**Background**

A rental firm supplies airports and stations with guide robots. It needs a wheeled indoor robot that finds its own way, talks to visitors, shows them a map, turns its face to them, points with its arms and delivers small goods. Units change site every few weeks by van. They are wiped down daily and handled by strangers.

**Goals**

- Carry 10 kg on each of two levels, with at least 50 litres in all, for up to four recipients. Each recipient's goods are locked from the others and released by the robot.
- Drive at 1.2 m/s, climb 1:12 ramps and hold there without power. Stop within 1 m on the level, and cross 5 mm floor joints.
- Stop on touching a person, and before stairs.
- Run nine hours at 24 V and an average of 100 W, then refill unattended within ten hours from the firm's 8 A docks. Their sprung contacts lie 113 and 140 mm above the floor.
- Keep the touch menu between 900 and 1,220 mm above the floor, within reach from a wheelchair.
- Let one technician change the battery on site with hand tools.

**Constraints**

- At most 550 mm wide and 1,500 mm high with doors shut, and 75 kg empty. It must turn round in a 900 mm queue lane.
- Stay upright under a 100 N push at 1 m height from any side.
- Survive 100 N on a hand, a shut door or the face.
- Halls up to 40 °C, with damp floors after cleaning.
- 1,000 units a year. This is a middle-priced product: cost matters, but breakdowns on hire cost more.
- The maker builds sheet-metal equipment and has moulding tools made for it. Its deburring tumbler does not take long plates.

The designer's answer:

**What the limits add up to**

1. I size for 75 kg plus 20 kg of goods: 95 kg, or 932 N. A 1:12 ramp then pulls with 932 × 0.083 = 77 N. A visitor's 100 N on a hand 349 mm from the shoulder makes 35 N m.

**Turning in a queue lane**

2. Two driven wheels stand near the middle of the length, with four castors around them. With the axle 100 mm from the tail, the nose would sweep a circle of over 0.91 m. From the middle, the worst circle is 0.71 m, with the arms raised.

3. Each drive wheel shares a rocker with a rear castor, and the body rests on the rockers' shaft and two front castors. Six rigid wheels would leave a drive wheel hanging over a dip. Sprung drive wheels would keep the same grip while the payload went to the castors. The shaft lies 62 mm behind the axle and the trailing castor touches 194 mm behind it, so the wheel takes 132/194 = 68% of the rocker's load. In all, the drive wheels carry about half the weight. Four degrees of rocking follow about 8 mm of floor.

4. Hub motors of 6 N m on 170 mm wheels give 2 × 6/0.085 = 141 N against 77 N, without a gearbox. The 6003 bearings run in turned aluminium drums and covers. Spring-applied 4 N m brakes give 94 N without power, which holds the ramp. A button on the back lifts them so that staff can push the robot away.

**Weight low, battery at the back**

5. The chassis is a 3 mm steel channel around the 4.9 kg battery, open to the rear. A front platform, a 4 mm aluminium deck and steel bumper rails complete the base. A welded tube frame would need jigs and still need plates for every unit.

**Four recipients, four doors**

6. Each level has two bays and two driven doors. Drawers would push 20 kg some 350 mm forward and take 69 N m from a forward tipping margin of about 932 N × 0.16 m = 149 N m.

7. The doors wrap round the body's corners, so swan-neck arms on an upright 8 mm shaft swing them clear of the side covers. A worm gear motor gives 1 N m through a coupling that slips at 1.5 N m. At the free edge, 232 mm out, that is 6.5 N on a trapped finger. The leaf hangs on a vertical axis, so on a level floor the motor only meets friction and inertia. Two solenoid locks per door take the pull of a hand.

8. Four 20 × 40 aluminium posts, sheet side frames and level plates carry the goods. The side covers carry none of that load. A channel ties the lower ceiling to the shelf and keeps locks and strikers level when the dividers are out.

**A face and arms that give way**

9. Four identical bus servos of 2.5 N m drive pan, tilt and both shoulders. A 0.7 kg arm raised 45 degrees needs about 0.7 × 9.81 × 0.17 × 0.71 = 0.8 N m. The 2.1 kg head, even 50 mm off its axis, needs 1.0 N m. Pan has a 2:1 gear stage, which leaves the neck hollow for leads.

10. Every servo drives through a tolerance ring that slips at 3.5 N m, so a pushed hand yields at 3.5/0.349 = 10 N. Fixed stops then let the joint find zero again.

11. Neck and shoulders use the same design of housing, with two 6805 bearings 20 mm apart. A sideways pull on a hand loads each with 35/0.020 = 1.7 kN, under the usual static rating of 2.6 kN. In the arm a 4 mm aluminium plate takes the bending: across its screws to the spindle, 100 N × 340 mm over 253 mm³ is 134 MPa on average, against about 190 MPa yield. Beside the screw heads it is higher, so that needs a test.

**Seeing, touching, wiring**

12. A 270 degree lidar looks out of a slot above the base. The torso stands on six pillars, which hide in the blind sector with the cable ways. Depth cameras look up, a floor sensor in the waist looks down ahead, and cliff sensors guard reversing at 0.2 m/s. Switching edges stand 7 mm ahead of the charging strips, so a person meets rubber first.

13. The 10.1 inch screen slopes at 47 degrees, with its active area 1,011 to 1,111 mm up.

14. Motors, brakes, castors, locks, sensors, computers and battery are bought. Three own boards handle power, base and body. The power board and base board stand upright just behind the rear skirt, where a hand reaches fuses and plugs. The arms' leads have slack loops at the shoulders, and the head's leads rise through the hollow neck.

**Making**

- Skins: injection-moulded ABS, mostly 3 mm, most of them painted. At 1,000 a year a tool is reasonable, and bosses and ribs come with it. Most ribs and boss walls stay near 0.6 of the skin to avoid sink marks.
- Bumpers: moulded rubber, bonded to rolled rails.
- Plates and brackets: laser-cut and mostly bent, with clinch nuts. Chassis, platform, rails and outrigger are too long for the tumbler, so their edges are brushed to 0.3 mm.
- Posts: sawn profile, tapped at the ends.
- Housings, spindles, shafts and wheel parts: turned, with flats and cross holes added.

**Assembly and service**

1. Build the wheels, brakes and rear castors into rockers on the bench.
2. Join platform, chassis, front bumper and pivot shaft. Close them with the equipped deck, slide the rockers on, then fit the rear bumper.
3. Stand the torso frame on the pillars. Fit lower hinges, ceiling, shelf, upper hinges and top plate in that order, setting the ceiling's height with a gauge.
4. Add the bridge with the neck, then side covers, arms, doors, dividers and liners.
5. Fit screen, collar and head, then battery, skirts and back cover.
6. For a battery change, take two screws from the rear skirt and two from the battery bar, pull the plugs and slide the pack out.

**Check against the brief**

- Payload, 10 kg a level: to be tested. With dividers out, a loaded shelf is estimated to sink the locks 0.7 mm of their 0.9 mm play.
- Volume: met, about 30 litres a level inside the liner alone. Four locked bays: met by the drawing; letters and leaflets are still to be tried. One divider shape for both levels would end about 25 mm behind the lower doors, where letters can be drawn through, and plain notches round the door stops would pass things 28 mm high. So each level has a divider of its own, whose sheet follows its shut doors at 4 to 5 mm and leaves no more than about 5 mm round the stops. Fingers would push a wide rubber lip aside; a thin one, bonded to the sheet, spans all but about 1 mm of the gap at the right doors and 2 mm at the left ones, as it lies on the sheet's right face, and the doors must be tested to shut on it with their 1 N m.
- Speed: met, 135 rpm gives 1.2 m/s.
- Ramp: met, 94 N of brakes against 77 N.
- Stop: met on a dry level floor by calculation, 0.73 m on the spring brakes plus 0.12 m for 0.1 s of delay. Not shown on a damp one: braking shifts load to the front castors, and with the centre of mass 0.5 m up, a height still to be worked out, grip falls from 140 N to about 100, hardly more than the brakes' 94. Stopping on a 1:12 ramp when power fails: missed. Only 17 N is left on the way down, and from 1.2 m/s it would roll about 4 m. So the controller, which feels the slope with its inertial sensor, holds descents to 0.5 m/s. The 0.1 s of delay lets that grow to 0.58 m/s, and it still rolls 16 J/17 N = 0.94 m, about 1 m in all. Brakes a fifth weaker would not stop it. They must double to 8 N m each, 188 N, of which a damp floor passes only about 100. So tyres with more grip, or brakes on more wheels, have to be worked out too. The harder stop must be checked for tipping, and the bigger brakes for room in the 18 mm beside each wheel and for current, as their release has a 1.5 A fuse.
- Joints of 5 mm: to be tested dry, missed damp. The front castors need about 160 N; grip is 280 N dry but 140 N damp, so it may stall on a wet joint. The controller then backs it off for a run: 0.5 m/s gives 12 J, against 932 × 0.005 = 4.7 J to lift it all. The jolts take a share too, so the run must be tried on a wet joint.
- Stopping on contact: to be tested at the front and rear bumpers at low speed. Missed from 1.2 m/s, as the edge stands out 10 mm and the stop takes 0.85 m; the controller must slow down near people, to a speed not yet worked out. Missed at the sides and above, where no switch feels a touch. Switching edges must run on along the sides, and torso and arms need touch strips in the same stop loop. The bumper under the side skirts is only 15 mm high and the present edge 30, so a slimmer edge has to be found, and places and leads for the strips worked out. Stopping before stairs: to be tested.
- Running time: met with a new battery, 24 × 38/100 = 9.1 h, with 2 Ah kept for the brake release; missed with an aged one, which falls short of nine hours. The pack must grow to 50 Ah, which is 40 when worn to 80%. With leads beside it and the upright boards above its way out, it can only grow backward, by 55 mm to 275. There the ears that hold its bar would meet the swivelling castors, so another hold for it, and the room left for its plugs, have to be worked out.
- Refill: about 6.3 h, 38/6, as screen, lights and upper computer sleep at the dock. Awake, they would leave 5 A of the 8, and the 50 Ah pack would take 48/5 = 9.6 h, and longer as the current tapers off. Their sleep saves about 1 A and makes that 48/6 = 8 h before the taper; to be tested with the dock. The charging strips lie at its 113 and 140 mm.
- Menu height and battery change: met. Reach from a wheelchair: to be tried with users, as the menu's far edge lies 140 mm behind the front switching edge.
- Size: met, 483 mm wide over the arms and about 1,350 mm high with the head nodding. Turning: met, 0.71 m.
- Mass: met by estimate, 60 to 65 kg.
- Push of 100 N at 1 m: missed. Pushed backward, the body rocks 4 degrees at about 46 N and, with the castors swivelled inward, goes over at an estimated 90 N. Pushed forward, an empty 60 kg has only about 589 N × 0.16 m = 94 N m against 100. The castors already fill their corners, so the base must grow outward with them, for which the 900 mm lane and the 550 mm width leave room. How far, for a push from each side, and what that does to grip, has to be worked out.
- 100 N on a hand: the bearings hold by calculation; the arm's plate, bonds and stop screws are to be tested, as are doors and face.
- 40 °C: two fans are fitted; to be tested. Damp and daily wiping: not shown; sealing of wheel motors and brakes has to be worked out, and the paint tried with the firm's cleaner.
- Cost: not costed.

The model that follows still lacks the stronger brakes and the grip that they need, the side edges and touch strips, the 50 Ah pack, the wider base and the sealing of wheel motors and brakes. I won't release it until they are made and the open tests are passed.

design.py (build123d, millimetres) builds the pieces and their assembly, and ends with product, the parts list, where each made piece names the folder of its shop programs. Its other words: bodies: what moves as one, the first standing still; joins: how the copies of a body hold; joints: a tree, each at 0 in the pose drawn; stops: copies that meet at the end of a range; couples: gears, screws, belts and cables; rolls: how it runs on the floor; cables: drawn only; order: each copy with the way it comes from, and how far; show: about six seconds of the product at work; along: threaded on before the wire is fixed; carries: the load of its use; yearly: how many are made in a year; spec: the ratings, loads, sizes and flows of such a product; drives: what moves each axis; tools: tool points with their payload. Part 1 of 6:

FILE: design.py
"""Guide and delivery robot: two hub wheels on rockers, four driven doors, a head that pans and nods, two swinging arms.

The front looks toward -x and the robot's left toward -y; the origin lies on the floor under the drive axle.
Covers that are cut from one skin share that skin's origin. A left piece is drawn, and the right one is its mirror image.
"""

import functools
import math
from collections import defaultdict, namedtuple

from build123d import *


# ---------------------------------------------------------------- the skin
WALL, SEAM = 3, 1.4  # wall of the covers, and the gap between them
LAP, LAP_PLAY = 3, 0.2  # at a seam, the inner half of one wall reaches this far under the outer half of the next
DRAFT, PIN_DRAFT, COVER_SCREW, COVER_THREAD = 0.6, 0.6, 3.5, 8  # on bosses, in their holes, and the tapping thread that they take
GUSSET_T, GUSSET_SLOPE, RIB_T, RIB_H = 1, 20, (1.8, 1.3), 6.5  # bosses are short, with walls and ribs of 0.6 of the skin; hexagon spacers bridge the rest
INSIDE_R, WELL_R = WALL / 2, 0.6  # in the corners between a cover's walls, and round the floor of a well
GATE_POCKET_D, GATE_POCKET_H = 9, 0.8  # where a piece lies on another's gate, it has room for the vestige
BASE_ROWS = [(0, -281, 257, 228), (290, -273, 244, 222)]  # height, front, rear, half width
TORSO_ROWS = [(200, -272, 245, 223), (700, -263, 224, 209), (1200, -232, 190, 195)]
FRONT_BOW, SIDE_BOW, REAR_BOW, CORNER = 750, 1100, 900, 90  # radii in plan
BACK_HALF = 161  # half width of the rear covers
FAR = 400  # beyond the skin on every side

BUMPER_Z, SKIRT_Z, APRON_Z, SLOT_Z, STEP_Z = 28, 66, 44, 225, 256
SKIRT_SEAM_X, STEP_X, APRON_X, RAMP_X = -170, 52, 120, 144
ARCH_Z, ARCH_R, ARCH_RISE = 80, 100, 4  # the bulge over each drive wheel
FASCIA_Z, FASCIA_FRONT, FASCIA_BOW, FASCIA_END = 199, -250, 400, -196
EYE_AT, EYE_TURN, EYE_TILT = (-238, 128, 211), 20, 42  # depth cameras: outward, and forward from upright
EYE_L, EYE_W = 66, 13
EYE_LINTEL = 3.6  # the wall over their windows ends in a flat at this depth
SONAR_Y, SONAR_Z, SONAR_X, SONAR_D = 138, 172, -249, 19
REAR_SONAR = (230, 112, 150)
CONTACT_ZS, CONTACT_L, CONTACT_W, CONTACT_PITCH = (113, 140), 64, 9, 40
SLEEVE_D, SLEEVE_FLANGE, TERMINAL_T, TERMINAL_L, WAVE_T = 5, 1, 0.8, 15, 0.5  # a strip's terminal is clamped on a brass sleeve, not on the skirt
EDGE_Z, EDGE_H, EDGE_PROUD, EDGE_LEAD_Z = 46, 30, 10, 33  # the switching edge on each bumper leads the charging strips by 7 and the skirt by 11
DOCK_EYE_Y, DOCK_EYE_Z = 13, 168
CORNER_SCREW_AT, CORNER_TURN = (206, 86), 18  # the screw in each front corner locks the skirts
SWITCH_AT, SOCKET_AT = (238, -22, 222), (235, 24, 222)

DOOR_Z, WAIST_Z, WAIST_H, DOOR_TOP = 265, 603, 46, 941
DOOR_EDGE = [(-169, 265), (-156, 870)]  # the doors' rear edge leans with the front
DOOR_CORNER = 70
BAR_Y, BAR_L, BAR_W = 76, 122, 7  # light bars in the waist band
FLOOR_SENSOR = (20, 24, 16)  # its black window lies flush between them
HIP_Z = 375
INSET_OUTLINE = [(-85, 423, 72), (-85, 968, 70), (-12, 1046, 90), (FAR, 1084), (FAR, 293)]
GRILLE_XS, GRILLE_Z, GRILLE_D, GRILLE_PITCH = (-10, 31), 330, 2.6, 5.4
SLOPE, COLLAR_FOOT, SHOULDER_Z, COLLAR_Z, BEZEL_H, CREASE_R = 47, (-249, 956), 1094, 1123, 33, 80
SCREEN_W, SCREEN_H, SCREEN_U = 217, 136, 113  # active area of a 10.1 inch panel, and its middle up the slope
STOP_AT, RELEASE_AT, VENT_AT, BASE_VENT_AT = (186, 0, 1016), (191, 70, 1016), (188, -85, 992), (236, 0, 118)

ARM_X, ARM_Z, ARM_Y, ARM_LEAN = 18, 976, 215, 5  # shoulder axis, the arm's inner face, and how far back it hangs
ARM_INNER_H, ARM_OUTER_H, ARM_WALL = 10, 16, 2.5
ARM_TOP, ARM_TOP_R = 20, 66  # its round top: centre below the shoulder axis, and radius
ARM_FLANK = [(ARM_TOP_R, 84), (480, 17.5), (-810, -13)]  # radius and angle of each arc on the way down
LIGHT_AT, LIGHT_L, LIGHT_W, BADGE_AT, BADGE_L, BADGE_W = 140, 204, 10, 349, 46, 35

NECK_X, TILT_Z, HEAD_HALF, HEAD_WALL, CAP_T = 25, 1232, 116, 2.5, 4
HEAD_MIDDLE = [(-114, 1152, 48), (-92, 1336, 66), (176, 1309, 24), (116, 1158, 44)]  # side view on the middle plane
HEAD_SIDE = [(-76, 1173, 24), (-15, 1299, 8), (163, 1291, 14), (104, 1174, 40)]  # and at the side caps
VISOR_SEAM = [(-72, 1100), (-72, 1196), (-26, 1290), (-36, 1400)]
EAR_AT, EAR_L, EAR_W, EAR_TILT = (-15, 1255), 168, 52, -3

# ---------------------------------------------------------------- running gear
WHEEL_D, WHEEL_W, WHEEL_Y = 170, 46, 168  # WHEEL_Y: its inner face
AXLE_Z = WHEEL_D / 2
DRUM_D, DRUM_BORE, COVER_T, COVER_PCD, COVER_SCREWS, HUB_BOSS = 146, 130, 4, 138, 6, 44
WHEEL_BEARING_ZS, MAGNET_ZS, STATOR_ZS = (2, 42), (11, 37), (24, 36)  # from the wheel's inner face
AXLE_STUB, AXLE_STUB_D, AXLE_BORE, AXLE_FLAT, STATOR_SEAT = (-52, -19), 16, 10, 7, 21
AXLE_LEAD_Z, AXLE_LEAD_D, AXLE_LEAD_ANGLE = 12, 8, 60
AXLE_SPOT_D, AXLE_SPOT_AT = 9, 10.3  # the spot face that this way's drill starts on, and how far up the way it lies
BRAKE_D, BRAKE_L, BRAKE_PCD, BRAKE_DISC_ZS, BRAKE_SQUARE, BRAKE_HUB_L = 80, 18, 40, (-7, -3), 36, 6.5
# Each drive wheel shares a rocker with a rear castor, and the body stands on the two rockers' shaft and the front castors.
# So all six wheels keep the floor, and the drive wheels carry half of the weight, empty or loaded.
CARRIER_XS, CARRIER_W, CARRIER_ZS, CARRIER_Y, AXLE_SCREW_Y = (-48, 84), 30, (30, 110), 134, 7
CARRIER_MITRE, CARRIER_STEP_X, CASTOR_ARM_SCREW_XS = 30, 30, (42, 74)
PIVOT_X, PIVOT_Z, PIVOT_D, BUSH_D, BUSH_FLANGE, PIVOT_CLIP = 62, 47, 16, 18, 1, (12, 1.35)  # groove for DIN 6799 size 12
BLOCK_W, BLOCK_H, BLOCK_YS, BLOCK_SCREW = 40, 30, (76, 118), (14, 84)
ROCK, ROCKER_STOP_X, ROCKER_STOP_L, BUFFER_D, BUFFER_H = 4, 83, 55, 16, 10  # 4 degrees let a drive wheel follow the floor 8 up and 8 down
PAN_Z, PLATFORM_Z, CHASSIS_T, CHASSIS_Y = 63, 100, 3, 103  # the chassis is a channel that is open to the rear
PAN_TOP, PLATFORM_TOP = PAN_Z + CHASSIS_T, PLATFORM_Z + CHASSIS_T
PAN_XS, WALL_XS, WALL_STEP_Z, FLANGE_YS, FLANGE_STEP_X, TONGUE_Y = (-94, 112), (-195, 153), 122, (130, 148), -40, 72
BULKHEAD_X, BULKHEAD_Y, BULKHEAD_ZS, BULKHEAD_SCREW = -100, 90, (70, 96), (81, 83)  # platform and chassis are screwed together here
WALL_WINDOWS, WALL_WAYS, CONTACTOR_WAY = [(-52, 125, 54, 70), (66, 125, 70, 70)], [(0, 88), (0, 150)], (-128, 150)  # the ways are for each motor's and brake's leads
CASTOR_AT = [(x, side * y) for x, y in ((-193, 135), (172, CARRIER_Y)) for side in (-1, 1)]  # as far into the corners as they can swivel
CASTOR_D, CASTOR_TRAIL, CASTOR_PLATE, CASTOR_HOLES = 75, 22, (77, 67), (61.5, 51.5)
RAIL_T, RAIL_H, RAIL_SPLIT_X, RAIL_GAP = 3, 20, -130, 0.6  # a steel rail backs the bumpers all round
RAIL_CORNERS = [(-274, 55, 33), (-255, 198, 86), (-85, 220, 33), (85, 220, 33), (233, 202.5, 86), (249, 55, 33)]  # its outer face: x, y, radius
RAIL_TAB_W, RAIL_SCREW_Y, SIDE_TAB_W, SIDE_SCREW_X, CORNER_TAB = 80, 25, 40, 11, (10, 78)
OUTRIGGER_X, OUTRIGGER_W, OUTRIGGER_SCREW_Y = 101, 22, 84
EDGE_BREAK, LONG_EDGE = 0.3, 32  # on the steel that a hand meets under the base
DECK_Z, DECK_T = 184, 4
DECK_SCREWS = [(x, side * 118) for x in (-180, -90, PIVOT_X) for side in (-1, 1)]
STAY_T, STAY_W, STAY_FOOT, STAY_HOLE, STAY_ZS = 2.5, 34, 24, -15, (128, 160)
STAY_FRONT, STAY_SIDE, HANGER_Z = (-256, 92), (124, 203), 118  # outer faces of their webs
SKIRT_LIFT, STUD_COLLAR, STUD_NECK, STUD_HEAD = 5.5, (11, 1.5), (5, 2.8), (8.6, 2)  # front and side skirts hang in keyholes, and lift off
SKIRT_ANGLE = (216, 144)  # the rear skirt is screwed to two angles under the deck
BATTERY, BATTERY_X, BATTERY_PLAY, PAD_T = (220, 142, 84), 15, 1, 3  # it slides out at the back, once a bar is off
BATTERY_REAR = BATTERY_X + BATTERY[0] / 2
STRAP_T, STRAP_X, STRAP_W, STRAP_SCREW_Y = 1.5, -20, 100, 84
BATTERY_BAR_T, BATTERY_BAR_H, BATTERY_BAR_SCREW = 2.5, 20, (84, 82)
BATTERY_SOCKETS, BATTERY_SOCKET_Z, BATTERY_SOCKET_DEPTH = {"power": (-50, 16, 9), "data": (50, 10, 6)}, 128, 8  # sunk in its back: y, width, height
CLIFF_AT = [(x, side * y, z) for x, y, z in ((-250, 58, PLATFORM_Z), (222, 50, PAN_Z)) for side in (-1, 1)]  # they hang under the plates, and look at the floor
CLIFF, CLIFF_HOLES, CLIFF_EAR = (14, 20, 10), 28, 3
PLATFORM_WAY, PLATFORM_WAY_D = (-247, 0), 20  # for the leads of the front edge and cliff sensors
LIDAR_X, LIDAR_HOLES = -180, 48
EYE_DEPTH, EYE_HOLES, EYE_FOOT_HOLES = 16, 56, (36, 9)
PILLAR_AT = [(x, side * y) for x, y in ((-72, 45), (62, 173), (180, 142)) for side in (-1, 1)]
PILLAR_D = 16
LINER_SCREWS = [(x, side * y) for x, y in ((-150, 150), (150, 158)) for side in (-1, 1)]
DRIVER_AT, DRIVER_HOLES = (-184, 0), (70, 130)
CONTACTOR_AT, CONTACTOR_HOLES = (CONTACTOR_WAY[0], -141), 60
NAV_AT, COMPUTER_HOLES = (60, 0), (80, 142)
SERVICE_X, SERVICE_T, SERVICE_Z, SERVICE, SERVICE_ANGLE_Y = 158, 2, 204, (260, 94), 45  # power board and base board stand upright on a panel, just behind the rear skirt
POWER_AT, POWER_BOARD, POWER_HOLES = (-59, SERVICE_Z), (88, 140), (78, 130)
BASE_AT, BASE_BOARD, BASE_HOLES = (81, SERVICE_Z), (88, 96), (78, 86)
SERVICE_WAY, COUPLER_AT, COUPLER_HOLE = (22, 223), (22, 200), (14.7, 19.4)  # between the boards; the cut-out is a keystone's
BOARD_T, STANDOFF_H = 1.6, 8
RISER_AT, RISER_FOOT, RISER_D = *[[(x, side * 40) for side in (-1, 1)] for x in (183, 196)], 26  # cable ways up the back

# ---------------------------------------------------------------- torso frame
FLOOR_Z, FLOOR_T, PLATE_T, FRAME_T, BAY_H = 269, 3, 2, 2.5, 310
BAY_ZS = (FLOOR_Z + FLOOR_T, 625)  # floors of the two cargo levels
TOP_Z = BAY_ZS[1] + BAY_H
POST_XS, POST_Y, POST_L, POST_W, POST_CORE = (-60, 105), 176, 40, 20, 10  # 20 x 40 profile, slot 6
FRAME_Y = POST_Y - POST_W / 2  # the face that the side covers' bosses stand on
FRAME_FRONT, FRAME_REAR = POST_XS[0] - POST_L / 2, POST_XS[1] + POST_L / 2
POST_SCREWS = [(x + end * POST_CORE, side * POST_Y) for x in POST_XS for end in (-1, 1) for side in (-1, 1)]
FRAME_SCREWS = [(x, z) for x in (POST_XS[0] + POST_CORE, POST_XS[1] - POST_CORE) for z in (320, 545, 905)]
SHELF_SCREW_XS, TAB_H, TAB_HOLE, TAB_W = (-18, 62), 19, 12, 24
SHELF_SCREW_ZS = (BAY_ZS[0] + BAY_H + TAB_HOLE, BAY_ZS[1] - TAB_HOLE)
HIP_BOSSES = [(-96, 361, 35), (-26, 298, 40), (74, 300, 35)]  # x, z and the length of the spacer
PILLAR_BOSSES = [(-96, 440, 30), (-96, 560, 30), (-96, 725, 25), (-96, 850, 20)]
INSET_BOSSES = [(-22, 470, 35), (-22, 690, 30), (-22, 890, 25), (68, 430, 35), (68, 690, 25), (140, 430, 25), (140, 690, 20), (140, 850, 15)]
SHOULDER_BOSS = (92, 1020, 15)
RIB_BESIDE, PILLAR_RIB_X, PILLAR_RIB_ZS, INSET_RIBS = 7, 14, (390, 862), [(437, -40, 200), (567, -70, 192), (697, -70, 184), (857, -70, 172)]  # level ribs: z, from x, to x
BACK_RIB_Y, BACK_RIB_H, BACK_RIB_ZS = 150, 9, [(282, 572), (634, 926), (948, 1050)]
BAY_PIN_X, BAY_PIN_L, BAY_FRONT = -66, 12, -160  # a liner hangs on pins, level with the hinge arms, and runs on past the hinges
BAY_HALF, BAY_BACK, BAY_R, LINER_GAP = FRAME_Y - 8, 164, 50, 4
BAY_TRAY_XS, BAY_TRAY_YS, BAY_TRAY_H, BAY_TRAY_T, BAY_TRAY_DOME = (-193, 159), (2, 153), 14, 1.5, (14, 4.5)
DIVIDER_T, DIVIDER_REAR, DIVIDER_SCREWS = 1.5, 158, [(-197, 13), (128, 13)]
DIVIDER_FLANGE, DIVIDER_TOE = (-204, 22), 8  # where its flanges grow wide, and their width; in front of that they are narrow, to pass between the locks
DIVIDER_GAP, DIVIDER_PLAY, DIVIDER_OVER = 4, 2.5, (5.2, 24)  # from the doors, and from the door stops; it passes over a stop's screw and over its leg at these heights
DIVIDER_LIP, DIVIDER_LIP_OUT = (258, 12, 1), 3.5  # a rubber strip, and how far it stands out toward the doors
BEAM_T, BEAM_YS, BEAM_END, BEAM_H = 2, (-22, -3), 10, BAY_ZS[1] - BAY_ZS[0] - BAY_H - 2 * PLATE_T  # a channel between ceiling and shelf
BEAM_SCREWS = [(x, -14) for x in (-195, -35, 125)]  # beside the dividers, under the left tray's slope
BACK_TABS, BACK_TAB_Y = (214, 200, 186), 86  # rear faces of the tabs on floor, shelf and top plate
ANGLE_T, ANGLE_L, ANGLE_HOLE, ANGLE_SET = 2.5, 22, 14, 2  # the slot in its foot sets it either way
STOP_PAD, STOP_PAD_Y = (10, 3), 6.5  # rubber feet that the doors shut against
WAIST_TAB = (-238, 60)
BRIDGE_T, BRIDGE_Z = 2.5, SHOULDER_Z - WALL
HOOD_SCREWS = [(x, side * 140) for x in (-58, 108) for side in (-1, 1)]
BEZEL_SCREWS, BEZEL_SPACER = [(u, side * y) for u, y in ((70, 134), (140, 160)) for side in (-1, 1)], 20
PANEL_AT, BODY_AT, BODY_BOARD, BODY_HOLES = (-136, 0), (40, 0), (100, 160), (90, 150)
LEAD_D = 15  # bushed holes for thin leads; their plugs pass the bore of 12

# ---------------------------------------------------------------- joints
HINGE_X, HINGE_Y, DOOR_SWING = -118, POST_Y, 100
HINGE_ARM_ZS, HINGE_ARM_T, HINGE_ARM_W, HINGE_HUB_D, SWAN_R = (26, 249), 8, 9, 22, 68
DOOR_PULL, DOOR_PAD, DOOR_SCREWS = 45, 40, (88, 106)  # the doors are drawn from the mould along this diagonal
DOOR_SPACERS, STRIKER_SPACERS = [(30, 25, 25, 20), (20, 15, 10, 8)], [((15, 25), (10, 20)), ((8, 20), (8, 20))]  # of each level, from the bottom up
CASSETTE_T, CASSETTE_ZS, CASSETTE_SCREW_ZS, CASSETTE_W = 3, (5, 267.5), (22, 136, 250), 19
CASSETTE_BACK = FRAME_FRONT - HINGE_X
DOOR_SHAFT_D, DOOR_SHAFT_ZS, DOOR_SHAFT_FLAT, COUPLING_Z, COUPLING_L, COUPLING_D = 8, (1.5, 284), 3.3, 273, 34, 20
LATCH_AT, LATCH_H, LATCH_STROKE = (190, -14), 20, 8  # each door has a lock at the foot and one at the head of its free edge: their bolts, beside and along the diagonal
TOP_LATCH_BACK = 14  # the highest locks follow the lean of the front
LATCH_HOLES, LATCH_LEAD, LATCH_SINK = [(-10, -13), (-40, -13)], (-25, -9), 5.5
STRIKER_T, STRIKER_H, STRIKER_SEAT, STRIKER_SCREWS = 2.5, 12, 18, (-13, -27)  # from the bolt
DOOR_RIB, DOOR_RIB_ENDS, DOOR_RIB_ZS, DOOR_EDGE_RIB, DOOR_EDGE_RIB_YS, DOOR_EDGE_RIB_END = 9, (80, 196), range(44, 240, 62), 13, (18, 34), 28
DOOR_MOTOR_HOLES = [(x, y) for x in (-25, 8) for y in (-9, 9)]
SERVO_HOLES, SERVO_SHAFT, SERVO_FLAT, SERVO_OUT = [(x, y) for x in (-8, 38) for y in (-12, 12)], 8, 3.5, 18
SERVO_PILOT, DOWEL, DOWEL_SEAT = 12, 4, 3.98  # reamed holes in the bridge locate each servo and each bearing housing
DOWEL_HOLE, DOWEL_SLOT = 4.03, (6, 4.1)  # a housing's first dowel slips into a plated hole, and its second into a slot that points at the first
# Each servo drives through a tolerance ring that slips at 3.5 N m, under its peak of 4.5. After a slip the joint finds its zero again on a stop.
SLIP_D, SLIP_BORE, SLIP_W, SLIP_COLLAR, SLIP_SCREW_Z, SLIP_TORQUE = 16, 18, 8, 6.5, -3, 3.5
HOUSING_L, HOUSING_D, HOUSING_FLANGE, HOUSING_FLANGE_T, HOUSING_PCD = 40, 46, 64, 6, 54
BEARING_ZS, SET_SCREW_Z = (13, 33), 9  # from the housing's flange face
PEG_Z, PEG_TIP, PEG_STOP = 26.5, 16, 106  # a peg in each spindle meets a screw in the housing 85 degrees each way, before the leads are taut
SPINDLE_STEP, SPINDLE_FLANGE, SPINDLE_FLANGE_T, SPINDLE_PCD, SPIGOT_D, NECK_BORE = 28.5, 46, 6, 36, 22, 16
CIRCLIP = (23.9, 1.3)  # groove for DIN 471, 25 x 1.2
MODULE, PINION_TEETH, WHEEL_TEETH, GEAR_Z, GEAR_W, GEAR_HUB, BACKLASH = 1, 36, 72, 1101, 9, 8, 0.1
PAN_CENTRES = MODULE * (PINION_TEETH + WHEEL_TEETH) / 2
YOKE_Z, YOKE_T, YOKE_HALF, YOKE_W = 1174, 3, 45, 50
TILT, TILT_ROD_X, TILT_ROD_D, FORK = 17, 36, 8, (43, 23)  # a rod across the head's frame meets the yoke's forks, 2 degrees before the shells meet the shroud
CHEEK_Y, CHEEK_T, FACE_X, HUB_D, HUB_L, HUB_PCD = 62, 2, -66, 34, 8.5, 26
HEAD_SCREWS = [(-30, 1208), (40, 1268)]
VISOR_SCREWS, VISOR_SPACER = [(side * 44, 1190) for side in (-1, 1)], 20
CAP_MAGNETS, MAGNET, MAGNET_SEAT = [(-48, 1190), (88, 1195), (85, 1252)], (8, 3), 0.5  # the side caps pull off, to reach the head's screws
BONE_T = 4
FACE_Z, FACE_HOLES, CAMERA_Z, CAMERA_HOLES, CAMERA_LEAD_D = 1233, (70, 44), 1279, 24, 14
CODEC_AT, CODEC = (22, FACE_Z), (18, 30, 6)

PITCH = {3: 0.5, 4: 0.7, 5: 0.8, 6: 1}
CLEAR = {3: 3.4, 4: 4.5, 5: 5.5, 6: 6.6}  # clearance holes, ISO 273 medium
CLINCH = {3: 4.2, 4: 5.4, 5: 6.4, 6: 8.7}  # holes for self-clinching nuts
CLINCH_BODY = {3: (6.3, 1.5), 4: (7.9, 2), 5: (8.7, 2), 6: (11, 4)}
BEARINGS = {"6003": (17, 22.8, 35, 10), "6805": (25, 28.8, 37, 7), "F688": (8, 10.2, 16, 5)}  # bore, inner ring, outside, width
UP = (Align.CENTER, Align.CENTER, Align.MIN)
DOWN = (Align.CENTER, Align.CENTER, Align.MAX)
SIDES = (-1, 1)


# ================================================================ shared shapes
def tan(degrees):
    return math.tan(math.radians(degrees))


def polar(radius, degrees):
    return radius * math.cos(math.radians(degrees)), radius * math.sin(math.radians(degrees))


def outline(corners, inset=0):
    """A face through corners (x, y) or (x, y, radius), with all its sides moved in by inset."""
    points = [Vector(c[0], c[1]) for c in corners]
    hand = math.copysign(1, sum(a.cross(b).Z for a, b in zip(points, points[1:] + points[:1])))
    runs = []
    for k, corner in enumerate(corners):
        back, on = (points[k - 1] - points[k]).normalized(), (points[(k + 1) % len(points)] - points[k]).normalized()
        half, convex = math.radians(back.get_angle(on)) / 2, math.copysign(1, on.cross(back).Z) * hand
        middle = (back + on).normalized()
        at = points[k] + middle * (convex * inset / math.sin(half))
        r = corner[2] - convex * inset if len(corner) > 2 else 0
        runs.append([at + back * (r / math.tan(half)), at + middle * (r / math.sin(half) - r), at + on * (r / math.tan(half))] if r > 0 else [at])
    edges = []
    for run, after in zip(runs, runs[1:] + runs[:1]):
        edges += [Edge.make_three_point_arc(*run)] if len(run) == 3 else []
        edges.append(Edge.make_line(run[-1], after[0]))
    face = Face(Wire(edges))
    return face if face.normal_at().Z > 0 else -face


def across(face, y0=-FAR, y1=FAR):
    """A side view (x, z) drawn across the robot from y0 to y1."""
    return Solid.extrude(Plane.XZ.offset(-y0) * face, (0, y1 - y0, 0))


def plan(front, rear, half, inset=0, front_bow=FRONT_BOW, nose=CORNER):
    """The robot seen from above: four shallow bows and four corners, all tangent."""
    side = Vector(0, half - SIDE_BOW)
    arcs = []
    for end, bow, corner, way in ((front, front_bow, nose, -1), (rear, REAR_BOW, CORNER, 1)):
        hub = Vector(end - way * bow, 0)
        a, b, span = bow - corner, SIDE_BOW - corner, side - hub
        along = (a * a - b * b + span.length**2) / (2 * span.length)
        unit, off = span.normalized(), math.sqrt(a * a - along**2)
        centre = min((hub + unit * along + Vector(-unit.Y, unit.X) * (s * off) for s in SIDES), key=lambda p: p.length)
        first, last = (centre - hub).normalized(), (centre - side).normalized()
        arcs.append([Vector(end - way * inset, 0), *(centre + d * (corner - inset) for d in (first, (first + last).normalized(), last))])
    right = [*arcs[0], Vector(0, half - inset), *arcs[1][::-1]]
    ring = right[1:] + [Vector(p.X, -p.Y) for p in right[-2:0:-1]] + right[:2]
    return Face(Wire([Edge.make_three_point_arc(*ring[k:k + 3]) for k in range(0, 16, 2)]))


def row_at(rows, z):
    """Front, rear and half width of a skin at height z."""
    weights = [math.prod((z - other[0]) / (row[0] - other[0]) for other in rows if other is not row) for row in rows]
    return [sum(w * row[k] for w, row in zip(weights, rows)) for k in (1, 2, 3)]


def lofted(faces):
    return Solid.make_loft([face.outer_wire() for face in faces])


@functools.cache
def torso(inset=0):
    return lofted(Pos(0, 0, z) * plan(*sizes, inset) for z, *sizes in TORSO_ROWS)


@functools.cache
def base(inset=0):
    return lofted(Pos(0, 0, z) * plan(*sizes, inset) for z, *sizes in BASE_ROWS)


@functools.cache
def arched_base(inset=0):
    """The base with the bulge over its left wheel."""
    with BuildPart() as body:
        with Locations(Plane((0, 10 - BASE_ROWS[1][3] + inset, ARCH_Z), z_dir=(0, -1, 0))):
            Cone(ARCH_R + 33, ARCH_R - 42, 25, align=UP)
        add(base(inset - ARCH_RISE), mode=Mode.INTERSECT)
        add(base(inset))
    return body.part


def reach(body, start, way):
    """How far it is from start along way to the surface of body."""
    line = Axis(start, way)
    return min(d for p, _ in body.solid().find_intersection_points(line) if (d := (p - line.position).dot(line.direction)) > 0.5)


def bosses(skin, seats, way, screw=COVER_SCREW, wall=WALL, hole=None, gussets=(0, 90)):
    """Cored screw bosses that grow from the wall of skin and end at seats; way points from a seat to the wall.
    Each angle in gussets gives a pair of them; 0 is level."""
    pilot, outer = hole or round(0.8 * screw, 1), 0.9 * screw
    with BuildPart() as posts:
        for seat in seats:
            depth, plane = reach(skin(wall), seat, way), Plane(seat, x_dir=(1, 0, 0) if way[2] else Vector(way).cross(Vector(0, 0, 1)), z_dir=way)
            with Locations(plane):
                Cone(outer, outer + (depth + 12) * tan(DRAFT), depth + 12, align=UP)
            for turn in gussets:
                for z, half in ((1.5, outer - 0.4), (depth + 12, outer + (depth + 10) * tan(GUSSET_SLOPE))):
                    with BuildSketch(plane.offset(z)):
                        Rectangle(2 * half, GUSSET_T + 2 * z * tan(DRAFT), rotation=turn)
                loft(ruled=True)
            with Locations(plane):
                Cone(pilot / 2, pilot / 2 - (depth - 0.3) * tan(PIN_DRAFT), depth - 0.3, align=UP, mode=Mode.SUBTRACT)
        add(skin(wall / 2), mode=Mode.INTERSECT)
    return posts.part


def spaced(seats, way, lengths):
    """Where spacers that stand on seats end."""
    return [Vector(seat) + Vector(way) * length for seat, length in zip(seats, lengths)]


def level_rib(z, height, lane):
    """On the inside of the torso, drafted on both faces; lane is its plan."""
    root, tip = RIB_T
    rows = [(-root / 2, WALL - 1), (-tip / 2, WALL + height), (tip / 2, WALL + height), (root / 2, WALL - 1)]
    wires = [(Pos(0, 0, z + rise) * plan(*row_at(TORSO_ROWS, z), inset)).outer_wire() for rise, inset in rows]
    hoop = Solid(Shell([Face.make_surface_from_curves(p, q) for a, b in zip(wires, wires[1:] + wires[:1]) for p, q in zip(a.edges(), b.edges())]))
    return hoop & Solid.extrude(Pos(0, 0, z - root) * outline(lane), (0, 0, 2 * root))


def upright_rib(foot, head, look, pull, height):
    """On the inside of the torso, where the line from foot to head falls when seen along look. It stands along the mould's pull, and its ends slope."""
    (root, tip), pull = RIB_T, Vector(pull)
    side, line, sections = pull.cross(Vector(0, 0, 1)), Vector(head) - Vector(foot), []
    on_wall = lambda start: start + Vector(look) * reach(torso(WALL), start, look)
    for k, slope in enumerate((1, 0, 0, 0, -1)):
        start = Vector(foot) + line * (k / 4)
        at, crest = on_wall(start), on_wall(start + line.normalized() * (slope * height / 2)) - pull * height
        sections.append(Face(Wire.make_polygon([at + pull * 1.4 + side * (s * root / 2) for s in SIDES] + [crest - side * (s * tip / 2) for s in SIDES])))
    return lofted(sections)


Wells = namedtuple("Wells", "seats way d hole taper floor", defaults=(2, 2.5))  # floors d across lie on seats, each with a hole


def cones(wells, wall, length, corner=0):
    """The wells' hollows, grown by a wall; corner is the radius round their floors."""
    r = wells.d / 2 + wall * (1 - tan(wells.taper / 2))
    with BuildPart() as cone:
        with Locations(*[Plane(seat, z_dir=wells.way).offset(wells.floor - wall) for seat in wells.seats]):
            Cone(r, r + length * tan(wells.taper), length, align=UP)
        if corner:
            fillet(cone.edges().filter_by(GeomType.CIRCLE).group_by(SortBy.RADIUS)[0], corner)
    return cone.part


def well_depth(skin, wells):
    return max(reach(skin(0), seat, wells.way) for seat in wells.seats) + wells.d / 2


def sunk(cover, skin, all_wells, wall=WALL):
    """The cover with wells sunk into it, rounded at their roots and floors."""
    with BuildPart() as part:
        for wells in all_wells:
            add(cones(wells, wells.floor, well_depth(skin, wells)))
        add(skin(wall / 2), mode=Mode.INTERSECT)
        add(cover)
        fillet(part.edges(Select.NEW), wall / 2)
        for wells in all_wells:
            add(cones(wells, 0, well_depth(skin, wells), WELL_R), mode=Mode.SUBTRACT)
            with Locations(*[Plane(seat, x_dir=(0, 1, 0) if wells.way[0] else (1, 0, 0), z_dir=wells.way) for seat in wells.seats]):
                if isinstance(wells.hole, tuple):
                    Box(*wells.hole, 4 * wells.floor, mode=Mode.SUBTRACT)
                else:
                    Cylinder(wells.hole / 2, 4 * wells.floor, mode=Mode.SUBTRACT)
    return part.part


def gate_pocket(gate, way):
    """A shallow dish over the gate of the piece underneath."""
    return Solid.make_cone(GATE_POCKET_D / 2, GATE_POCKET_D / 2 - GATE_POCKET_H, GATE_POCKET_H, Plane(gate, z_dir=way))


def mirrored(left):
    with BuildPart() as right:
        add(mirror(left, Plane.XZ, mode=Mode.PRIVATE))
    return right.part


def both(points):
    """Each point (x, y, ...) on the left and on the right."""
    return [(x, side * y, *rest) for x, y, *rest in points for side in SIDES]


def on_frame(points):
    """The left covers' bosses end on the spacers at these points of the frame."""
    return [(x, -FRAME_Y - spacer, z) for x, z, spacer in points]


LIP, REBATE, LIP_REACH = (WALL + LAP_PLAY) / 2, (WALL - LAP_PLAY) / 2, SEAM + LAP  # how deep under the skin a lip begins and a rebate ends, and how far a lip stands out
PARTING = (LIP + WALL) / 2  # of the moulds, half way through a lip


def layer(skin, inset, view, y0=-FAR, y1=FAR):
    """All of skin, from inset inward, that a side view covers."""
    with BuildPart() as body:
        add([across(face, y0, y1) for face in view.faces()])
        add(skin(inset), mode=Mode.INTERSECT)
    return body.part


def band(z0, z1, x0=-FAR, x1=FAR):
    return outline([(x0, z0), (x1, z0), (x1, z1), (x0, z1)])


# ================================================================ covers of the base
FRONT, REAR, LEFT, ABOVE = (-1, 0, 0), (1, 0, 0), (0, -1, 0), (0, 0, 1)
CONTACT_X = -274  # floor of the charging strips' pads
FRONT_SKIRT_SIDE = [(-FAR, SKIRT_Z), (SKIRT_SEAM_X - SEAM / 2, SKIRT_Z), (SKIRT_SEAM_X - SEAM / 2, SLOT_Z), (-212, SLOT_Z, 10), (-232, FASCIA_Z, 14), (-FAR, FASCIA_Z)]
FRONT_WELLS = [Wells(both([(SONAR_X, SONAR_Y, SONAR_Z)]), FRONT, 28, SONAR_D, 24)]
REAR_WELLS = [Wells(both([(*SKIRT_ANGLE, DECK_Z - ANGLE_HOLE)]), REAR, 10, CLEAR[4]), Wells(both([REAR_SONAR]), REAR, 28, SONAR_D, 24),
              Wells([SWITCH_AT], REAR, 28, (19.2, 12.9), 10), Wells([SOCKET_AT], REAR, 32, 20.2, 10)]  # cut-outs of a rocker switch and a GX20 socket
FRONT_STUDS = both([(STAY_FRONT[0] - STUD_COLLAR[1], STAY_FRONT[1], z) for z in STAY_ZS])
SKIRT_LIP, SKIRT_LIP_TOP = 6, 205  # the front skirt's rebate ends just over a side skirt's lip, so that one lifts off only after it


def side_studs(side):
    return [(end * STAY_SIDE[0], side * (STAY_SIDE[1] + STUD_COLLAR[1]), z) for end in SIDES for z in STAY_ZS]


def skirt_lip(play=0):
    return band(SKIRT_Z - 10 * play, SKIRT_LIP_TOP + play, SKIRT_SEAM_X - SKIRT_LIP - play, SKIRT_SEAM_X + 5)


@functools.cache
def corner_holes():
    """Square to the skirt, one at each front corner."""
    y, z = CORNER_SCREW_AT
    x = -reach(base(), (0, y, z), FRONT)
    return [Plane((x, side * y, z), z_dir=(-tan(CORNER_TURN), side, 0)) for side in SIDES]


def make_front_skirt(drilled=True):
    with BuildPart() as skirt:
        add(across(outline(FRONT_SKIRT_SIDE)))
        add(base(), mode=Mode.INTERSECT)
        add(layer(base, REBATE, skirt_lip(LAP_PLAY)), mode=Mode.SUBTRACT)
        add(base(WALL), mode=Mode.SUBTRACT)
        add(bosses(base, FRONT_STUDS, FRONT))
        with BuildSketch(Plane.YZ.offset(CONTACT_X + 3)):  # flat pads for the charging strips
            with Locations(*[(0, z) for z in CONTACT_ZS]):
                RectangleRounded(CONTACT_L + 6, CONTACT_W + 6, 4)
        extrude(amount=-4.5)
        with BuildSketch(Plane.YZ.offset(CONTACT_X)):
            with Locations(*[(0, z) for z in CONTACT_ZS]):
                RectangleRounded(CONTACT_L + 1, CONTACT_W + 1, 1.5)
        extrude(amount=-8, taper=-2, mode=Mode.SUBTRACT)
        with BuildSketch(Plane.YZ.offset(CONTACT_X + 12)):
            for side, d in zip(SIDES, (SLEEVE_D + 0.2, CLEAR[3])):
                with Locations(*[(side * CONTACT_PITCH / 2, z) for z in CONTACT_ZS]):
                    Circle(d / 2)
            with Locations(*[(side * DOCK_EYE_Y, DOCK_EYE_Z) for side in SIDES]):  # infrared docking eyes
                Circle(2.5)
        extrude(amount=-30, mode=Mode.SUBTRACT)
        if drilled:
            with Locations(*corner_holes()):
                Cylinder(CLEAR[3] / 2, 4 * WALL, mode=Mode.SUBTRACT)
    return sunk(skirt.part, base, FRONT_WELLS)


@functools.cache
def make_left_skirt():
    edge = SKIRT_SEAM_X + SEAM / 2
    with BuildPart() as skirt:
        add(across(outline([(edge, SKIRT_Z), (-RAMP_X, SKIRT_Z, 12), (-APRON_X, APRON_Z, 12), (APRON_X, APRON_Z, 12), (RAMP_X, SKIRT_Z, 12), (FAR, SKIRT_Z),
                            (FAR, STEP_Z), (STEP_X + 4, STEP_Z, 3), (STEP_X - 2, SLOT_Z, 3), (edge, SLOT_Z)]), -FAR, -BACK_HALF - SEAM / 2))
        add(arched_base(), mode=Mode.INTERSECT)
        add(layer(base, LIP, skirt_lip(), -FAR, 0))
        add(arched_base(WALL), mode=Mode.SUBTRACT)
        add(bosses(base, side_studs(-1), LEFT))
    return skirt.part


def make_right_skirt():
    return mirrored(make_left_skirt())


FAN_PITCH, FAN_BORE = 50, 57  # 60 mm fan


def vented(cover, skin, at):
    """The cover with air slots, and two bosses for a fan behind them."""
    with BuildPart() as part:
        add(cover)
        add(bosses(skin, [(at[0], at[1] + side * FAN_PITCH / 2, at[2] + side * FAN_PITCH / 2) for side in SIDES], REAR, 4.2, gussets=()))
        with BuildSketch(Plane.YZ.offset(at[0])):
            for rise in range(-21, 22, 7):
                with Locations((at[1], at[2] + rise)):
                    SlotOverall(2 * math.sqrt((FAN_BORE / 2 - 2) ** 2 - rise**2), 3.5)
        extrude(amount=40, mode=Mode.SUBTRACT)
    return part.part


def make_rear_skirt():  # comes off from outside, for the battery, the fuses and the plugs
    with BuildPart() as skirt:
        add(across(outline([(0, SKIRT_Z), (FAR, SKIRT_Z), (FAR, STEP_Z), (0, STEP_Z)]), SEAM / 2 - BACK_HALF, BACK_HALF - SEAM / 2))
        add(base(), mode=Mode.INTERSECT)
        add(base(WALL), mode=Mode.SUBTRACT)
    return vented(sunk(skirt.part, base, REAR_WELLS), base, BASE_VENT_AT)


BUMPER_STEP, BUMPER_TOP, BUMPER_SEAT, RAIL_ZS = SKIRT_Z - SEAM, SKIRT_Z + 3, WALL + 0.4, (EDGE_Z - RAIL_H / 2, EDGE_Z + RAIL_H / 2)


def inside_rail():
    """What the rail encloses, and the opening that the bumpers' lip leaves over it."""
    corners = RAIL_CORNERS + [(x, -y, r) for x, y, r in RAIL_CORNERS[::-1]]
    return [Solid.extrude(outline(corners, inset), (0, 0, top)) for inset, top in ((0, RAIL_ZS[1]), (RAIL_T - 0.4, PLATFORM_Z))]


def bumper_side():
    """Side view of both: they run on under the side skirts."""
    half = [(APRON_X + 1, APRON_Z - SEAM), (RAMP_X + 3, BUMPER_STEP + 0.5), (RAMP_X + 4, BUMPER_TOP + 5), (FAR, BUMPER_TOP + 5), (FAR, BUMPER_Z)]
    return outline(half + [(-x, z) for x, z in half[::-1]])


def edge_notch(end):
    """In a bumper's lower rim: the lead of its switching edge passes under the rail."""
    section = outline([(-4, BUMPER_Z - 1), (4, BUMPER_Z - 1), (3, EDGE_LEAD_Z + 2.5, 2), (-3, EDGE_LEAD_Z + 2.5, 2)])
    return Solid.extrude(Plane.YZ.offset(row_at(BASE_ROWS, BUMPER_Z)[end > 0] - 10) * section, (20, 0, 0))


def bumper_end(end):
    """Where a bumper meets the other; its normal points into it."""
    return Plane((RAIL_SPLIT_X + end * 0.1, 0, BUMPER_Z), z_dir=(end, 0, -tan(DRAFT)))


def bumper(end):
    """A rubber band, flush with the skirts and bonded to its rail, with a lip behind the skirts."""
    with BuildPart() as part:
        for inset, top in ((0, BUMPER_STEP), (BUMPER_SEAT, BUMPER_TOP)):
            add(split(base(inset), Plane.XY.offset(top), Keep.BOTTOM, mode=Mode.PRIVATE))
        add([*inside_rail(), edge_notch(end)], mode=Mode.SUBTRACT)
        add(across(band(BUMPER_STEP, FAR, 0), -TONGUE_Y - 4, TONGUE_Y + 4), mode=Mode.SUBTRACT)  # the battery slides out over it
        add(across(bumper_side()), mode=Mode.INTERSECT)
        split(bisect_by=bumper_end(end))
    return part.part


def make_front_bumper():
    return bumper(-1)


def make_rear_bumper():
    return bumper(1)


FASCIA_TOP = SLOT_Z - WALL
FASCIA_GATE = (FASCIA_FRONT + 7, 0, FASCIA_TOP)  # on its flange, under the slot liner


def fascia_plan(inset=0):
    return plan(FASCIA_FRONT, *row_at(BASE_ROWS, SLOT_Z)[1:2], row_at(BASE_ROWS, SLOT_Z)[2] - 6, inset, FASCIA_BOW, 24)


def eye_plane(side):
    """The face of a depth camera: x along it, z the way it looks."""
    return Plane(Pos(EYE_AT[0], side * EYE_AT[1], EYE_AT[2]) * Rot(0, 0, -side * EYE_TURN) * Rot(0, -EYE_TILT, 0) * Rot(0, 0, 90))


@functools.cache
def fascia_body(inset):
    """The slope from the rim of the front skirt up to the floor of the lidar slot."""
    low = Pos(0, 0, FASCIA_Z - 1 - 0.6 * inset) * plan(*row_at(BASE_ROWS, SLOT_Z), WALL + 0.5 + 0.9 * inset)
    return lofted([low, Pos(0, 0, FASCIA_TOP - inset) * fascia_plan(0.6 * inset)])


def make_fascia():
    with BuildPart() as hollow:
        add(fascia_body(WALL))
        fillet(hollow.faces().sort_by(Axis.Z)[-1].edges(), INSIDE_R)
    with BuildPart() as fascia:
        add(fascia_body(0))
        add(hollow.part, mode=Mode.SUBTRACT)
        with BuildSketch(Plane.XY.offset(FASCIA_TOP - 6)):  # a flange stays, to bond it under the slot liner
            add(fascia_plan(14))
        extrude(amount=10, mode=Mode.SUBTRACT)
        split(bisect_by=Plane.YZ.offset(FASCIA_END), keep=Keep.BOTTOM)
        with BuildSketch(Plane.XY.offset(FASCIA_Z - 5)):  # windows of the depth cameras
            for side in SIDES:
                with Locations((EYE_AT[0] + 0.8, side * EYE_AT[1])):
                    RectangleRounded(EYE_W + 3, EYE_L + 2, 5, rotation=-side * EYE_TURN)
        extrude(amount=30, mode=Mode.SUBTRACT)
        with BuildSketch(Plane.XY.offset(FASCIA_TOP - EYE_LINTEL)):
            for side in SIDES:
                with Locations(Pos(EYE_AT[0] + 0.8, side * EYE_AT[1]) * Rot(0, 0, -side * EYE_TURN)):
                    Rectangle(EYE_W + 3, EYE_L - 10, align=(Align.MIN, Align.CENTER))
        extrude(amount=-2 * WALL, mode=Mode.SUBTRACT)
    return fascia.part


@functools.cache
def slot_body(inset):
    """Floor of the lidar slot, and the wedge behind the lidar that leaves it 270 degrees."""
    tip, half = LIDAR_X + 52, STEP_X - LIDAR_X - 10
    wedge = lambda rise, more: Pos(0, 0, rise) * outline([(tip, -42, 30), (STEP_X + 60, -half - 60), (FAR, -half - 60), (FAR, half + 60), (STEP_X + 60, half + 60), (tip, 42, 30)], inset + more)
    with BuildPart() as body:
        with Locations((0, 0, SLOT_Z - inset)):
            Box(2 * FAR - 20, 2 * FAR - 20, 80, align=DOWN)
        add(lofted([wedge(SLOT_Z - 10, -1.5), wedge(STEP_Z - inset, 5)]))
        with Locations((0, 0, SLOT_Z)):
            Box(1.5 * FAR, 1.2 * FAR, FAR, mode=Mode.INTERSECT)
        for z, radius in ((SLOT_Z, INSIDE_R + inset), (STEP_Z, INSIDE_R + WALL - inset)):  # the wall stays even round the wedge's foot and brow
            fillet(body.edges().sort_by_distance((tip, 0, z - inset))[0], radius)
    return body.part


LINER_WELLS = [Wells([(x, y, DECK_Z + DECK_T) for x, y in seats], ABOVE, 10, CLEAR[4]) for seats in (LINER_SCREWS[:2], LINER_SCREWS[2:])]


def make_slot_liner():
    with BuildPart() as liner:
        with BuildSketch(Plane.XY.offset(DECK_Z)):
            add(plan(FASCIA_FRONT, *row_at(BASE_ROWS, STEP_Z)[1:], 0, FASCIA_BOW, 24) & plan(*row_at(BASE_ROWS, STEP_Z), WALL + 0.6))
        extrude(amount=STEP_Z)
        add(slot_body(0), mode=Mode.INTERSECT)
        add(slot_body(WALL), mode=Mode.SUBTRACT)
        with BuildSketch(Plane.XY.offset(DECK_Z)):
            with Locations((LIDAR_X, 0)):
                Circle(33)
            with Locations(*PILLAR_AT):
                Circle(PILLAR_D / 2 + 1)
            with Locations(*RISER_FOOT):
                Circle(RISER_D / 2)
        extrude(amount=STEP_Z, mode=Mode.SUBTRACT)
        add(gate_pocket(FASCIA_GATE, ABOVE), mode=Mode.SUBTRACT)
    return sunk(liner.part, slot_body, LINER_WELLS)


# ================================================================ covers of the torso
def edge_x(z):
    """The seam between doors and side covers."""
    (x0, z0), (x1, z1) = DOOR_EDGE
    return x0 + (x1 - x0) * (z - z0) / (z1 - z0)


def torso_wall(side_view, y0=-FAR, y1=-BACK_HALF - SEAM / 2, lips=None, rebates=None):
    """What a side view covers of the torso's wall between y0 and y1. Within lips it has the wall's inner half as well, and within rebates only the outer half."""
    with BuildPart() as wall:
        add(layer(torso, 0, side_view, y0, y1))
        if lips:
            add(layer(torso, LIP, lips, y0, y1))
        if rebates:
            add(layer(torso, REBATE, rebates, y0, 0), mode=Mode.SUBTRACT)
        add(torso(WALL), mode=Mode.SUBTRACT)
    return wall.part


def doorway(inset=0):
    """Side view of all four doors with the waist band."""
    top = DOOR_TOP + 3  # the round corner runs into the top seam at a slight angle
    return outline([(-FAR, 0), (edge_x(0), 0), (edge_x(top), top, DOOR_CORNER), (-FAR, top)], inset)


def door_point(lateral, along):
    """Plan of the left hinge: a point beside and along the doors' diagonal, from the hinge axis."""
    return Vector(*polar(lateral, 90 + DOOR_PULL)) + Vector(*polar(along, 180 + DOOR_PULL))


DOOR_WAY = tuple(door_point(0, 1))


def door_seats(level):
    return [door_point(lateral, DOOR_PAD) + Vector(HINGE_X, -HINGE_Y, BAY_ZS[level] + z) for z in HINGE_ARM_ZS for lateral in DOOR_SCREWS]


def latch_place(level, side, head=0):
    """Where a bolt crosses its striker, at the door's foot or head: x is the way it shoots, and y points to the door."""
    at = Pos(HINGE_X + level * head * TOP_LATCH_BACK, side * HINGE_Y, BAY_ZS[level] + LATCH_H / 2 + head * (BAY_H - LATCH_H))
    return at * Rot(90 + 90 * side, 0, 0) * Rot(0, 0, 90 + DOOR_PULL) * Pos(*LATCH_AT)


def striker_seats(level, head):
    return [(latch_place(level, -1, head) * Pos(x, STRIKER_SEAT)).position for x in STRIKER_SCREWS]

@functools.cache
def door(level):
    z0, z1 = ((DOOR_Z, WAIST_Z - WAIST_H / 2 - SEAM), (WAIST_Z + WAIST_H / 2 + SEAM, DOOR_TOP - SEAM / 2))[level]
    floor, (near, far) = BAY_ZS[level], DOOR_RIB_ENDS
    lane = [tuple(door_point(*at) + Vector(HINGE_X, -HINGE_Y))[:2] for at in ((near + 4, -DOOR_PAD), (far - 4, -DOOR_PAD), (far, 3 * DOOR_PAD), (near, 3 * DOOR_PAD))]
    with BuildPart() as leaf:
        add(torso_wall((doorway(2) & band(z0, z1)).face(), -FAR, -1.2, rebates=band(z0 - 1, z1 + 1, -207) - doorway(LAP + 3)))
        add([level_rib(floor + z, DOOR_RIB, lane) for z in DOOR_RIB_ZS])
        add([upright_rib((0, -y, floor + DOOR_EDGE_RIB_END), (0, -y, floor + BAY_H - DOOR_EDGE_RIB_END), FRONT, DOOR_WAY, DOOR_EDGE_RIB) for y in DOOR_EDGE_RIB_YS])
        add(bosses(torso, spaced(door_seats(level), DOOR_WAY, DOOR_SPACERS[level]), DOOR_WAY))
        for head in (0, 1):
            add(bosses(torso, spaced(striker_seats(level, head), DOOR_WAY, STRIKER_SPACERS[level][head]), DOOR_WAY, gussets=[0]))
    return leaf.part


def make_lower_left_door():
    return door(0)


def make_lower_right_door():
    return mirrored(door(0))


def make_upper_left_door():
    return door(1)


def make_upper_right_door():
    return mirrored(door(1))


WAIST_SCREW_Z = BAY_ZS[0] + BAY_H + TAB_HOLE


def make_waist_band():  # its two halves in one moulding
    front, rear = WAIST_H / 2 + 0.4, WAIST_H / 2 + 0.4 - 120 * tan(DRAFT)
    view = outline([(-270, WAIST_Z - front), (-150, WAIST_Z - rear), (-150, WAIST_Z + rear), (-270, WAIST_Z + front)])
    with BuildPart() as waist:
        add(torso_wall((doorway(SEAM / 2) & view).face(), -FAR, FAR))
        add(bosses(torso, both([(*WAIST_TAB, WAIST_SCREW_Z)]), FRONT, 4.2, hole=4, gussets=[0]))  # for M3 inserts
        with BuildSketch(Plane.YZ.offset(-230)):
            with Locations(*[(side * BAR_Y, WAIST_Z + 1) for side in SIDES]):
                SlotOverall(BAR_L + 0.4, BAR_W + 0.4)
            with Locations((0, WAIST_Z)):
                RectangleRounded(FLOOR_SENSOR[0] + 0.2, FLOOR_SENSOR[1] + 0.2, 3.1)
        extrude(amount=-60, mode=Mode.SUBTRACT)
    return waist.part


def bar_body(inset):
    return Solid.extrude(Pos(0, 0, -20) * plan(*row_at(TORSO_ROWS, WAIST_Z), inset), (0, 0, 40))


BAR_GATE = (-249, -BAR_Y - (BAR_L - BAR_W) / 2, 0)  # a pad on its back takes the sprue, beyond the LED tape


def make_light_bar():  # turned over, it fits the other side
    with BuildPart() as bar:
        with BuildSketch(Plane.YZ.offset(-230)):
            with Locations((-BAR_Y, 0)):
                SlotOverall(BAR_L, BAR_W)
        extrude(amount=-60)
        add(bar_body(-0.3), mode=Mode.INTERSECT)
        add(bar_body(WALL), mode=Mode.SUBTRACT)
        with BuildSketch(Plane(BAR_GATE, z_dir=FRONT)):
            Circle(2)
        extrude(amount=WALL, taper=-3)
    return bar.part


SPEAKER_X, SPEAKER_Y, SPEAKER_HOLES = sum(GRILLE_XS) / 2, 202, 100
PILLAR_FOOT = [(-FAR, HIP_Z), (-46, HIP_Z, 30), (10, HIP_Z + 44), (10, COLLAR_Z), (-FAR, COLLAR_Z)]
REBATE_REACH = LIP_REACH + 2 * LAP_PLAY


def beside_doors(z0, z1, grow):
    """Side view of what lies between doors and inset."""
    return band(z0, z1, -212) - doorway(grow - SEAM / 2) - outline(INSET_OUTLINE, grow - SEAM / 2)


def hip_view(grow=0):
    return (beside_doors(DOOR_Z, HIP_Z + 42, grow) - outline(PILLAR_FOOT, grow - SEAM / 2)).faces().sort_by(SortBy.AREA)[-1]


def pillar_view(grow=0, front=-204):
    top = DOOR_TOP - SEAM / 2 + grow
    return (beside_doors(HIP_Z - 5, top, grow) & outline(PILLAR_FOOT, SEAM / 2) & band(0, COLLAR_Z, front, -26 + grow)).faces().sort_by(SortBy.AREA)[-1]


def inset_rebates():
    """The hip goes on first, then pillar, inset and shoulder shell; each lies on the lips of those before it."""
    return hip_view(REBATE_REACH) + pillar_view(REBATE_REACH, -205)


def rib_lane(x0, x1):
    """Plan of a level rib on a left cover; its ends slope."""
    return [(x0 - 10, -BASE_ROWS[0][3]), (x1 + 10, -BASE_ROWS[0][3]), (x1 - 10, -BACK_HALF - 4), (x0 + 10, -BACK_HALF - 4)]


@functools.cache
def make_left_hip():
    with BuildPart() as hip:
        add(torso_wall(hip_view(), lips=hip_view(LIP_REACH)))
        add(bosses(torso, on_frame(HIP_BOSSES), LEFT))
        add(bosses(torso, [(SPEAKER_X + side * SPEAKER_HOLES / 2, -SPEAKER_Y, GRILLE_Z) for side in SIDES], LEFT, 2.9, gussets=[90]))
        with BuildSketch(Plane.XZ.offset(SPEAKER_Y)):  # two round speaker grilles
            with Locations(*[(x, GRILLE_Z) for x in GRILLE_XS]):
                Circle(GRILLE_D / 2)
                for ring in (1, 2, 3):
                    with PolarLocations(ring * GRILLE_PITCH, 6 * ring):
                        Circle(GRILLE_D / 2)
        extrude(amount=30, mode=Mode.SUBTRACT)
    return hip.part


def make_right_hip():
    return mirrored(make_left_hip())


@functools.cache
def make_left_pillar():
    lips = pillar_view(LIP_REACH) - hip_view(REBATE_REACH) - band(WAIST_Z - WAIST_H / 2 - 2, WAIST_Z + WAIST_H / 2 + 2, -FAR, HINGE_X)
    with BuildPart() as pillar:
        add(upright_rib(*[(edge_x(z) + PILLAR_RIB_X, 0, z) for z in PILLAR_RIB_ZS], LEFT, LEFT, RIB_H))
        with BuildSketch(Plane.XY.offset(BAY_ZS[0] + BAY_H - 4)):  # at the waist it bears on the edges of ceiling and shelf
            add(plan(*row_at(TORSO_ROWS, BAY_ZS[1]), WALL + 1.8))
        extrude(amount=BAY_ZS[1] - BAY_ZS[0] - BAY_H + 8, mode=Mode.SUBTRACT)
        add(torso_wall(pillar_view(), lips=lips, rebates=hip_view(REBATE_REACH)))
        add([level_rib(z + RIB_BESIDE, RIB_H - 1, rib_lane(edge_x(z) + PILLAR_RIB_X, x - 4)) for x, z, _ in PILLAR_BOSSES])
        add(bosses(torso, on_frame(PILLAR_BOSSES), LEFT))
    return pillar.part


def make_right_pillar():
    return mirrored(make_left_pillar())


ARM_HOLE = 78


@functools.cache
def make_left_inset():
    lips = outline(INSET_OUTLINE, SEAM / 2 - LIP_REACH) & band(INSET_OUTLINE[1][1], COLLAR_Z)
    with BuildPart() as inset:
        add(torso_wall(outline(INSET_OUTLINE, SEAM / 2), lips=lips, rebates=inset_rebates()))
        add([level_rib(z, RIB_H, rib_lane(x0, x1)) for z, x0, x1 in INSET_RIBS])
        add(bosses(torso, on_frame(INSET_BOSSES + [SHOULDER_BOSS]), LEFT))
        with Locations(Plane((ARM_X, 1.5 - ARM_Y, ARM_Z), z_dir=(0, 1, 0))):  # a collar hides the shoulder
            Cone(ARM_HOLE / 2 + 2.2, ARM_HOLE / 2 + 2.8, ARM_Y - 1.5 - row_at(TORSO_ROWS, ARM_Z)[2] + 2.8, align=UP)
            Cone(ARM_HOLE / 2, ARM_HOLE / 2 + 0.5, 30, align=UP, mode=Mode.SUBTRACT)
    return inset.part


def make_right_inset():
    return mirrored(make_left_inset())


BACK_TOP = 1064
BACK_SCREW_ZS = (BAY_ZS[0] + ANGLE_HOLE, BAY_ZS[1] - TAB_HOLE, TOP_Z + PLATE_T + ANGLE_HOLE)
BACK_WELLS = [Wells(both([(x, BACK_TAB_Y, z) for x, z in zip(BACK_TABS, BACK_SCREW_ZS)]), REAR, 10, CLEAR[4]),
              Wells([STOP_AT], REAR, 56, 22.3, 15), Wells([RELEASE_AT], REAR, 26, 16.2, 10)]  # a 22 mm stop button and the brakes' 16 mm release, each in a guard


def make_back_cover():
    with BuildPart() as cover:
        add(torso_wall(band(DOOR_Z, BACK_TOP - SEAM / 2, 0), SEAM / 2 - BACK_HALF, BACK_HALF - SEAM / 2))
        add([upright_rib(*[(0, side * BACK_RIB_Y, z) for z in zs], REAR, REAR, BACK_RIB_H) for zs in BACK_RIB_ZS for side in SIDES])
    return vented(sunk(cover.part, torso, BACK_WELLS), torso, VENT_AT)


CREASE_X = COLLAR_FOOT[0] + (SHOULDER_Z - COLLAR_FOOT[1]) / tan(SLOPE)
SLOPE_PLANE = Plane((COLLAR_FOOT[0], 0, COLLAR_FOOT[1]), x_dir=(1, 0, tan(SLOPE)), z_dir=(-tan(SLOPE), 0, 1))


def under_collar(inset=0):
    """Side view of all that lies below the black collar."""
    low = COLLAR_FOOT[1] - 100
    return outline([(COLLAR_FOOT[0] - 100 / tan(SLOPE), low), (FAR, low), (FAR, SHOULDER_Z), (CREASE_X, SHOULDER_Z, CREASE_R)], inset)


def under_shoulders(rise=0):
    """All that lies below the shoulder shell: doors, pillars, insets and back cover."""
    with BuildPart() as body:
        add(across(outline(INSET_OUTLINE, -SEAM / 2 - rise)))
        split(bisect_by=Plane.XY.offset(BACK_TOP + SEAM / 2 + rise), keep=Keep.BOTTOM)
        add(across(band(0, DOOR_TOP + SEAM / 2 + rise)))
        add(across(band(0, BACK_TOP + SEAM / 2 + rise, 0), -BACK_HALF, BACK_HALF))
    return body.part


def shoulder_rebates(inset=REBATE):
    """Over the lips of pillars and insets."""
    view = (pillar_view(REBATE_REACH, -205) + outline(INSET_OUTLINE, SEAM / 2 - REBATE_REACH)) & band(DOOR_TOP - 1, COLLAR_Z)
    return [layer(torso, inset, view, *sorted((side * FAR, side * (BACK_HALF + 0.3)))) for side in SIDES]
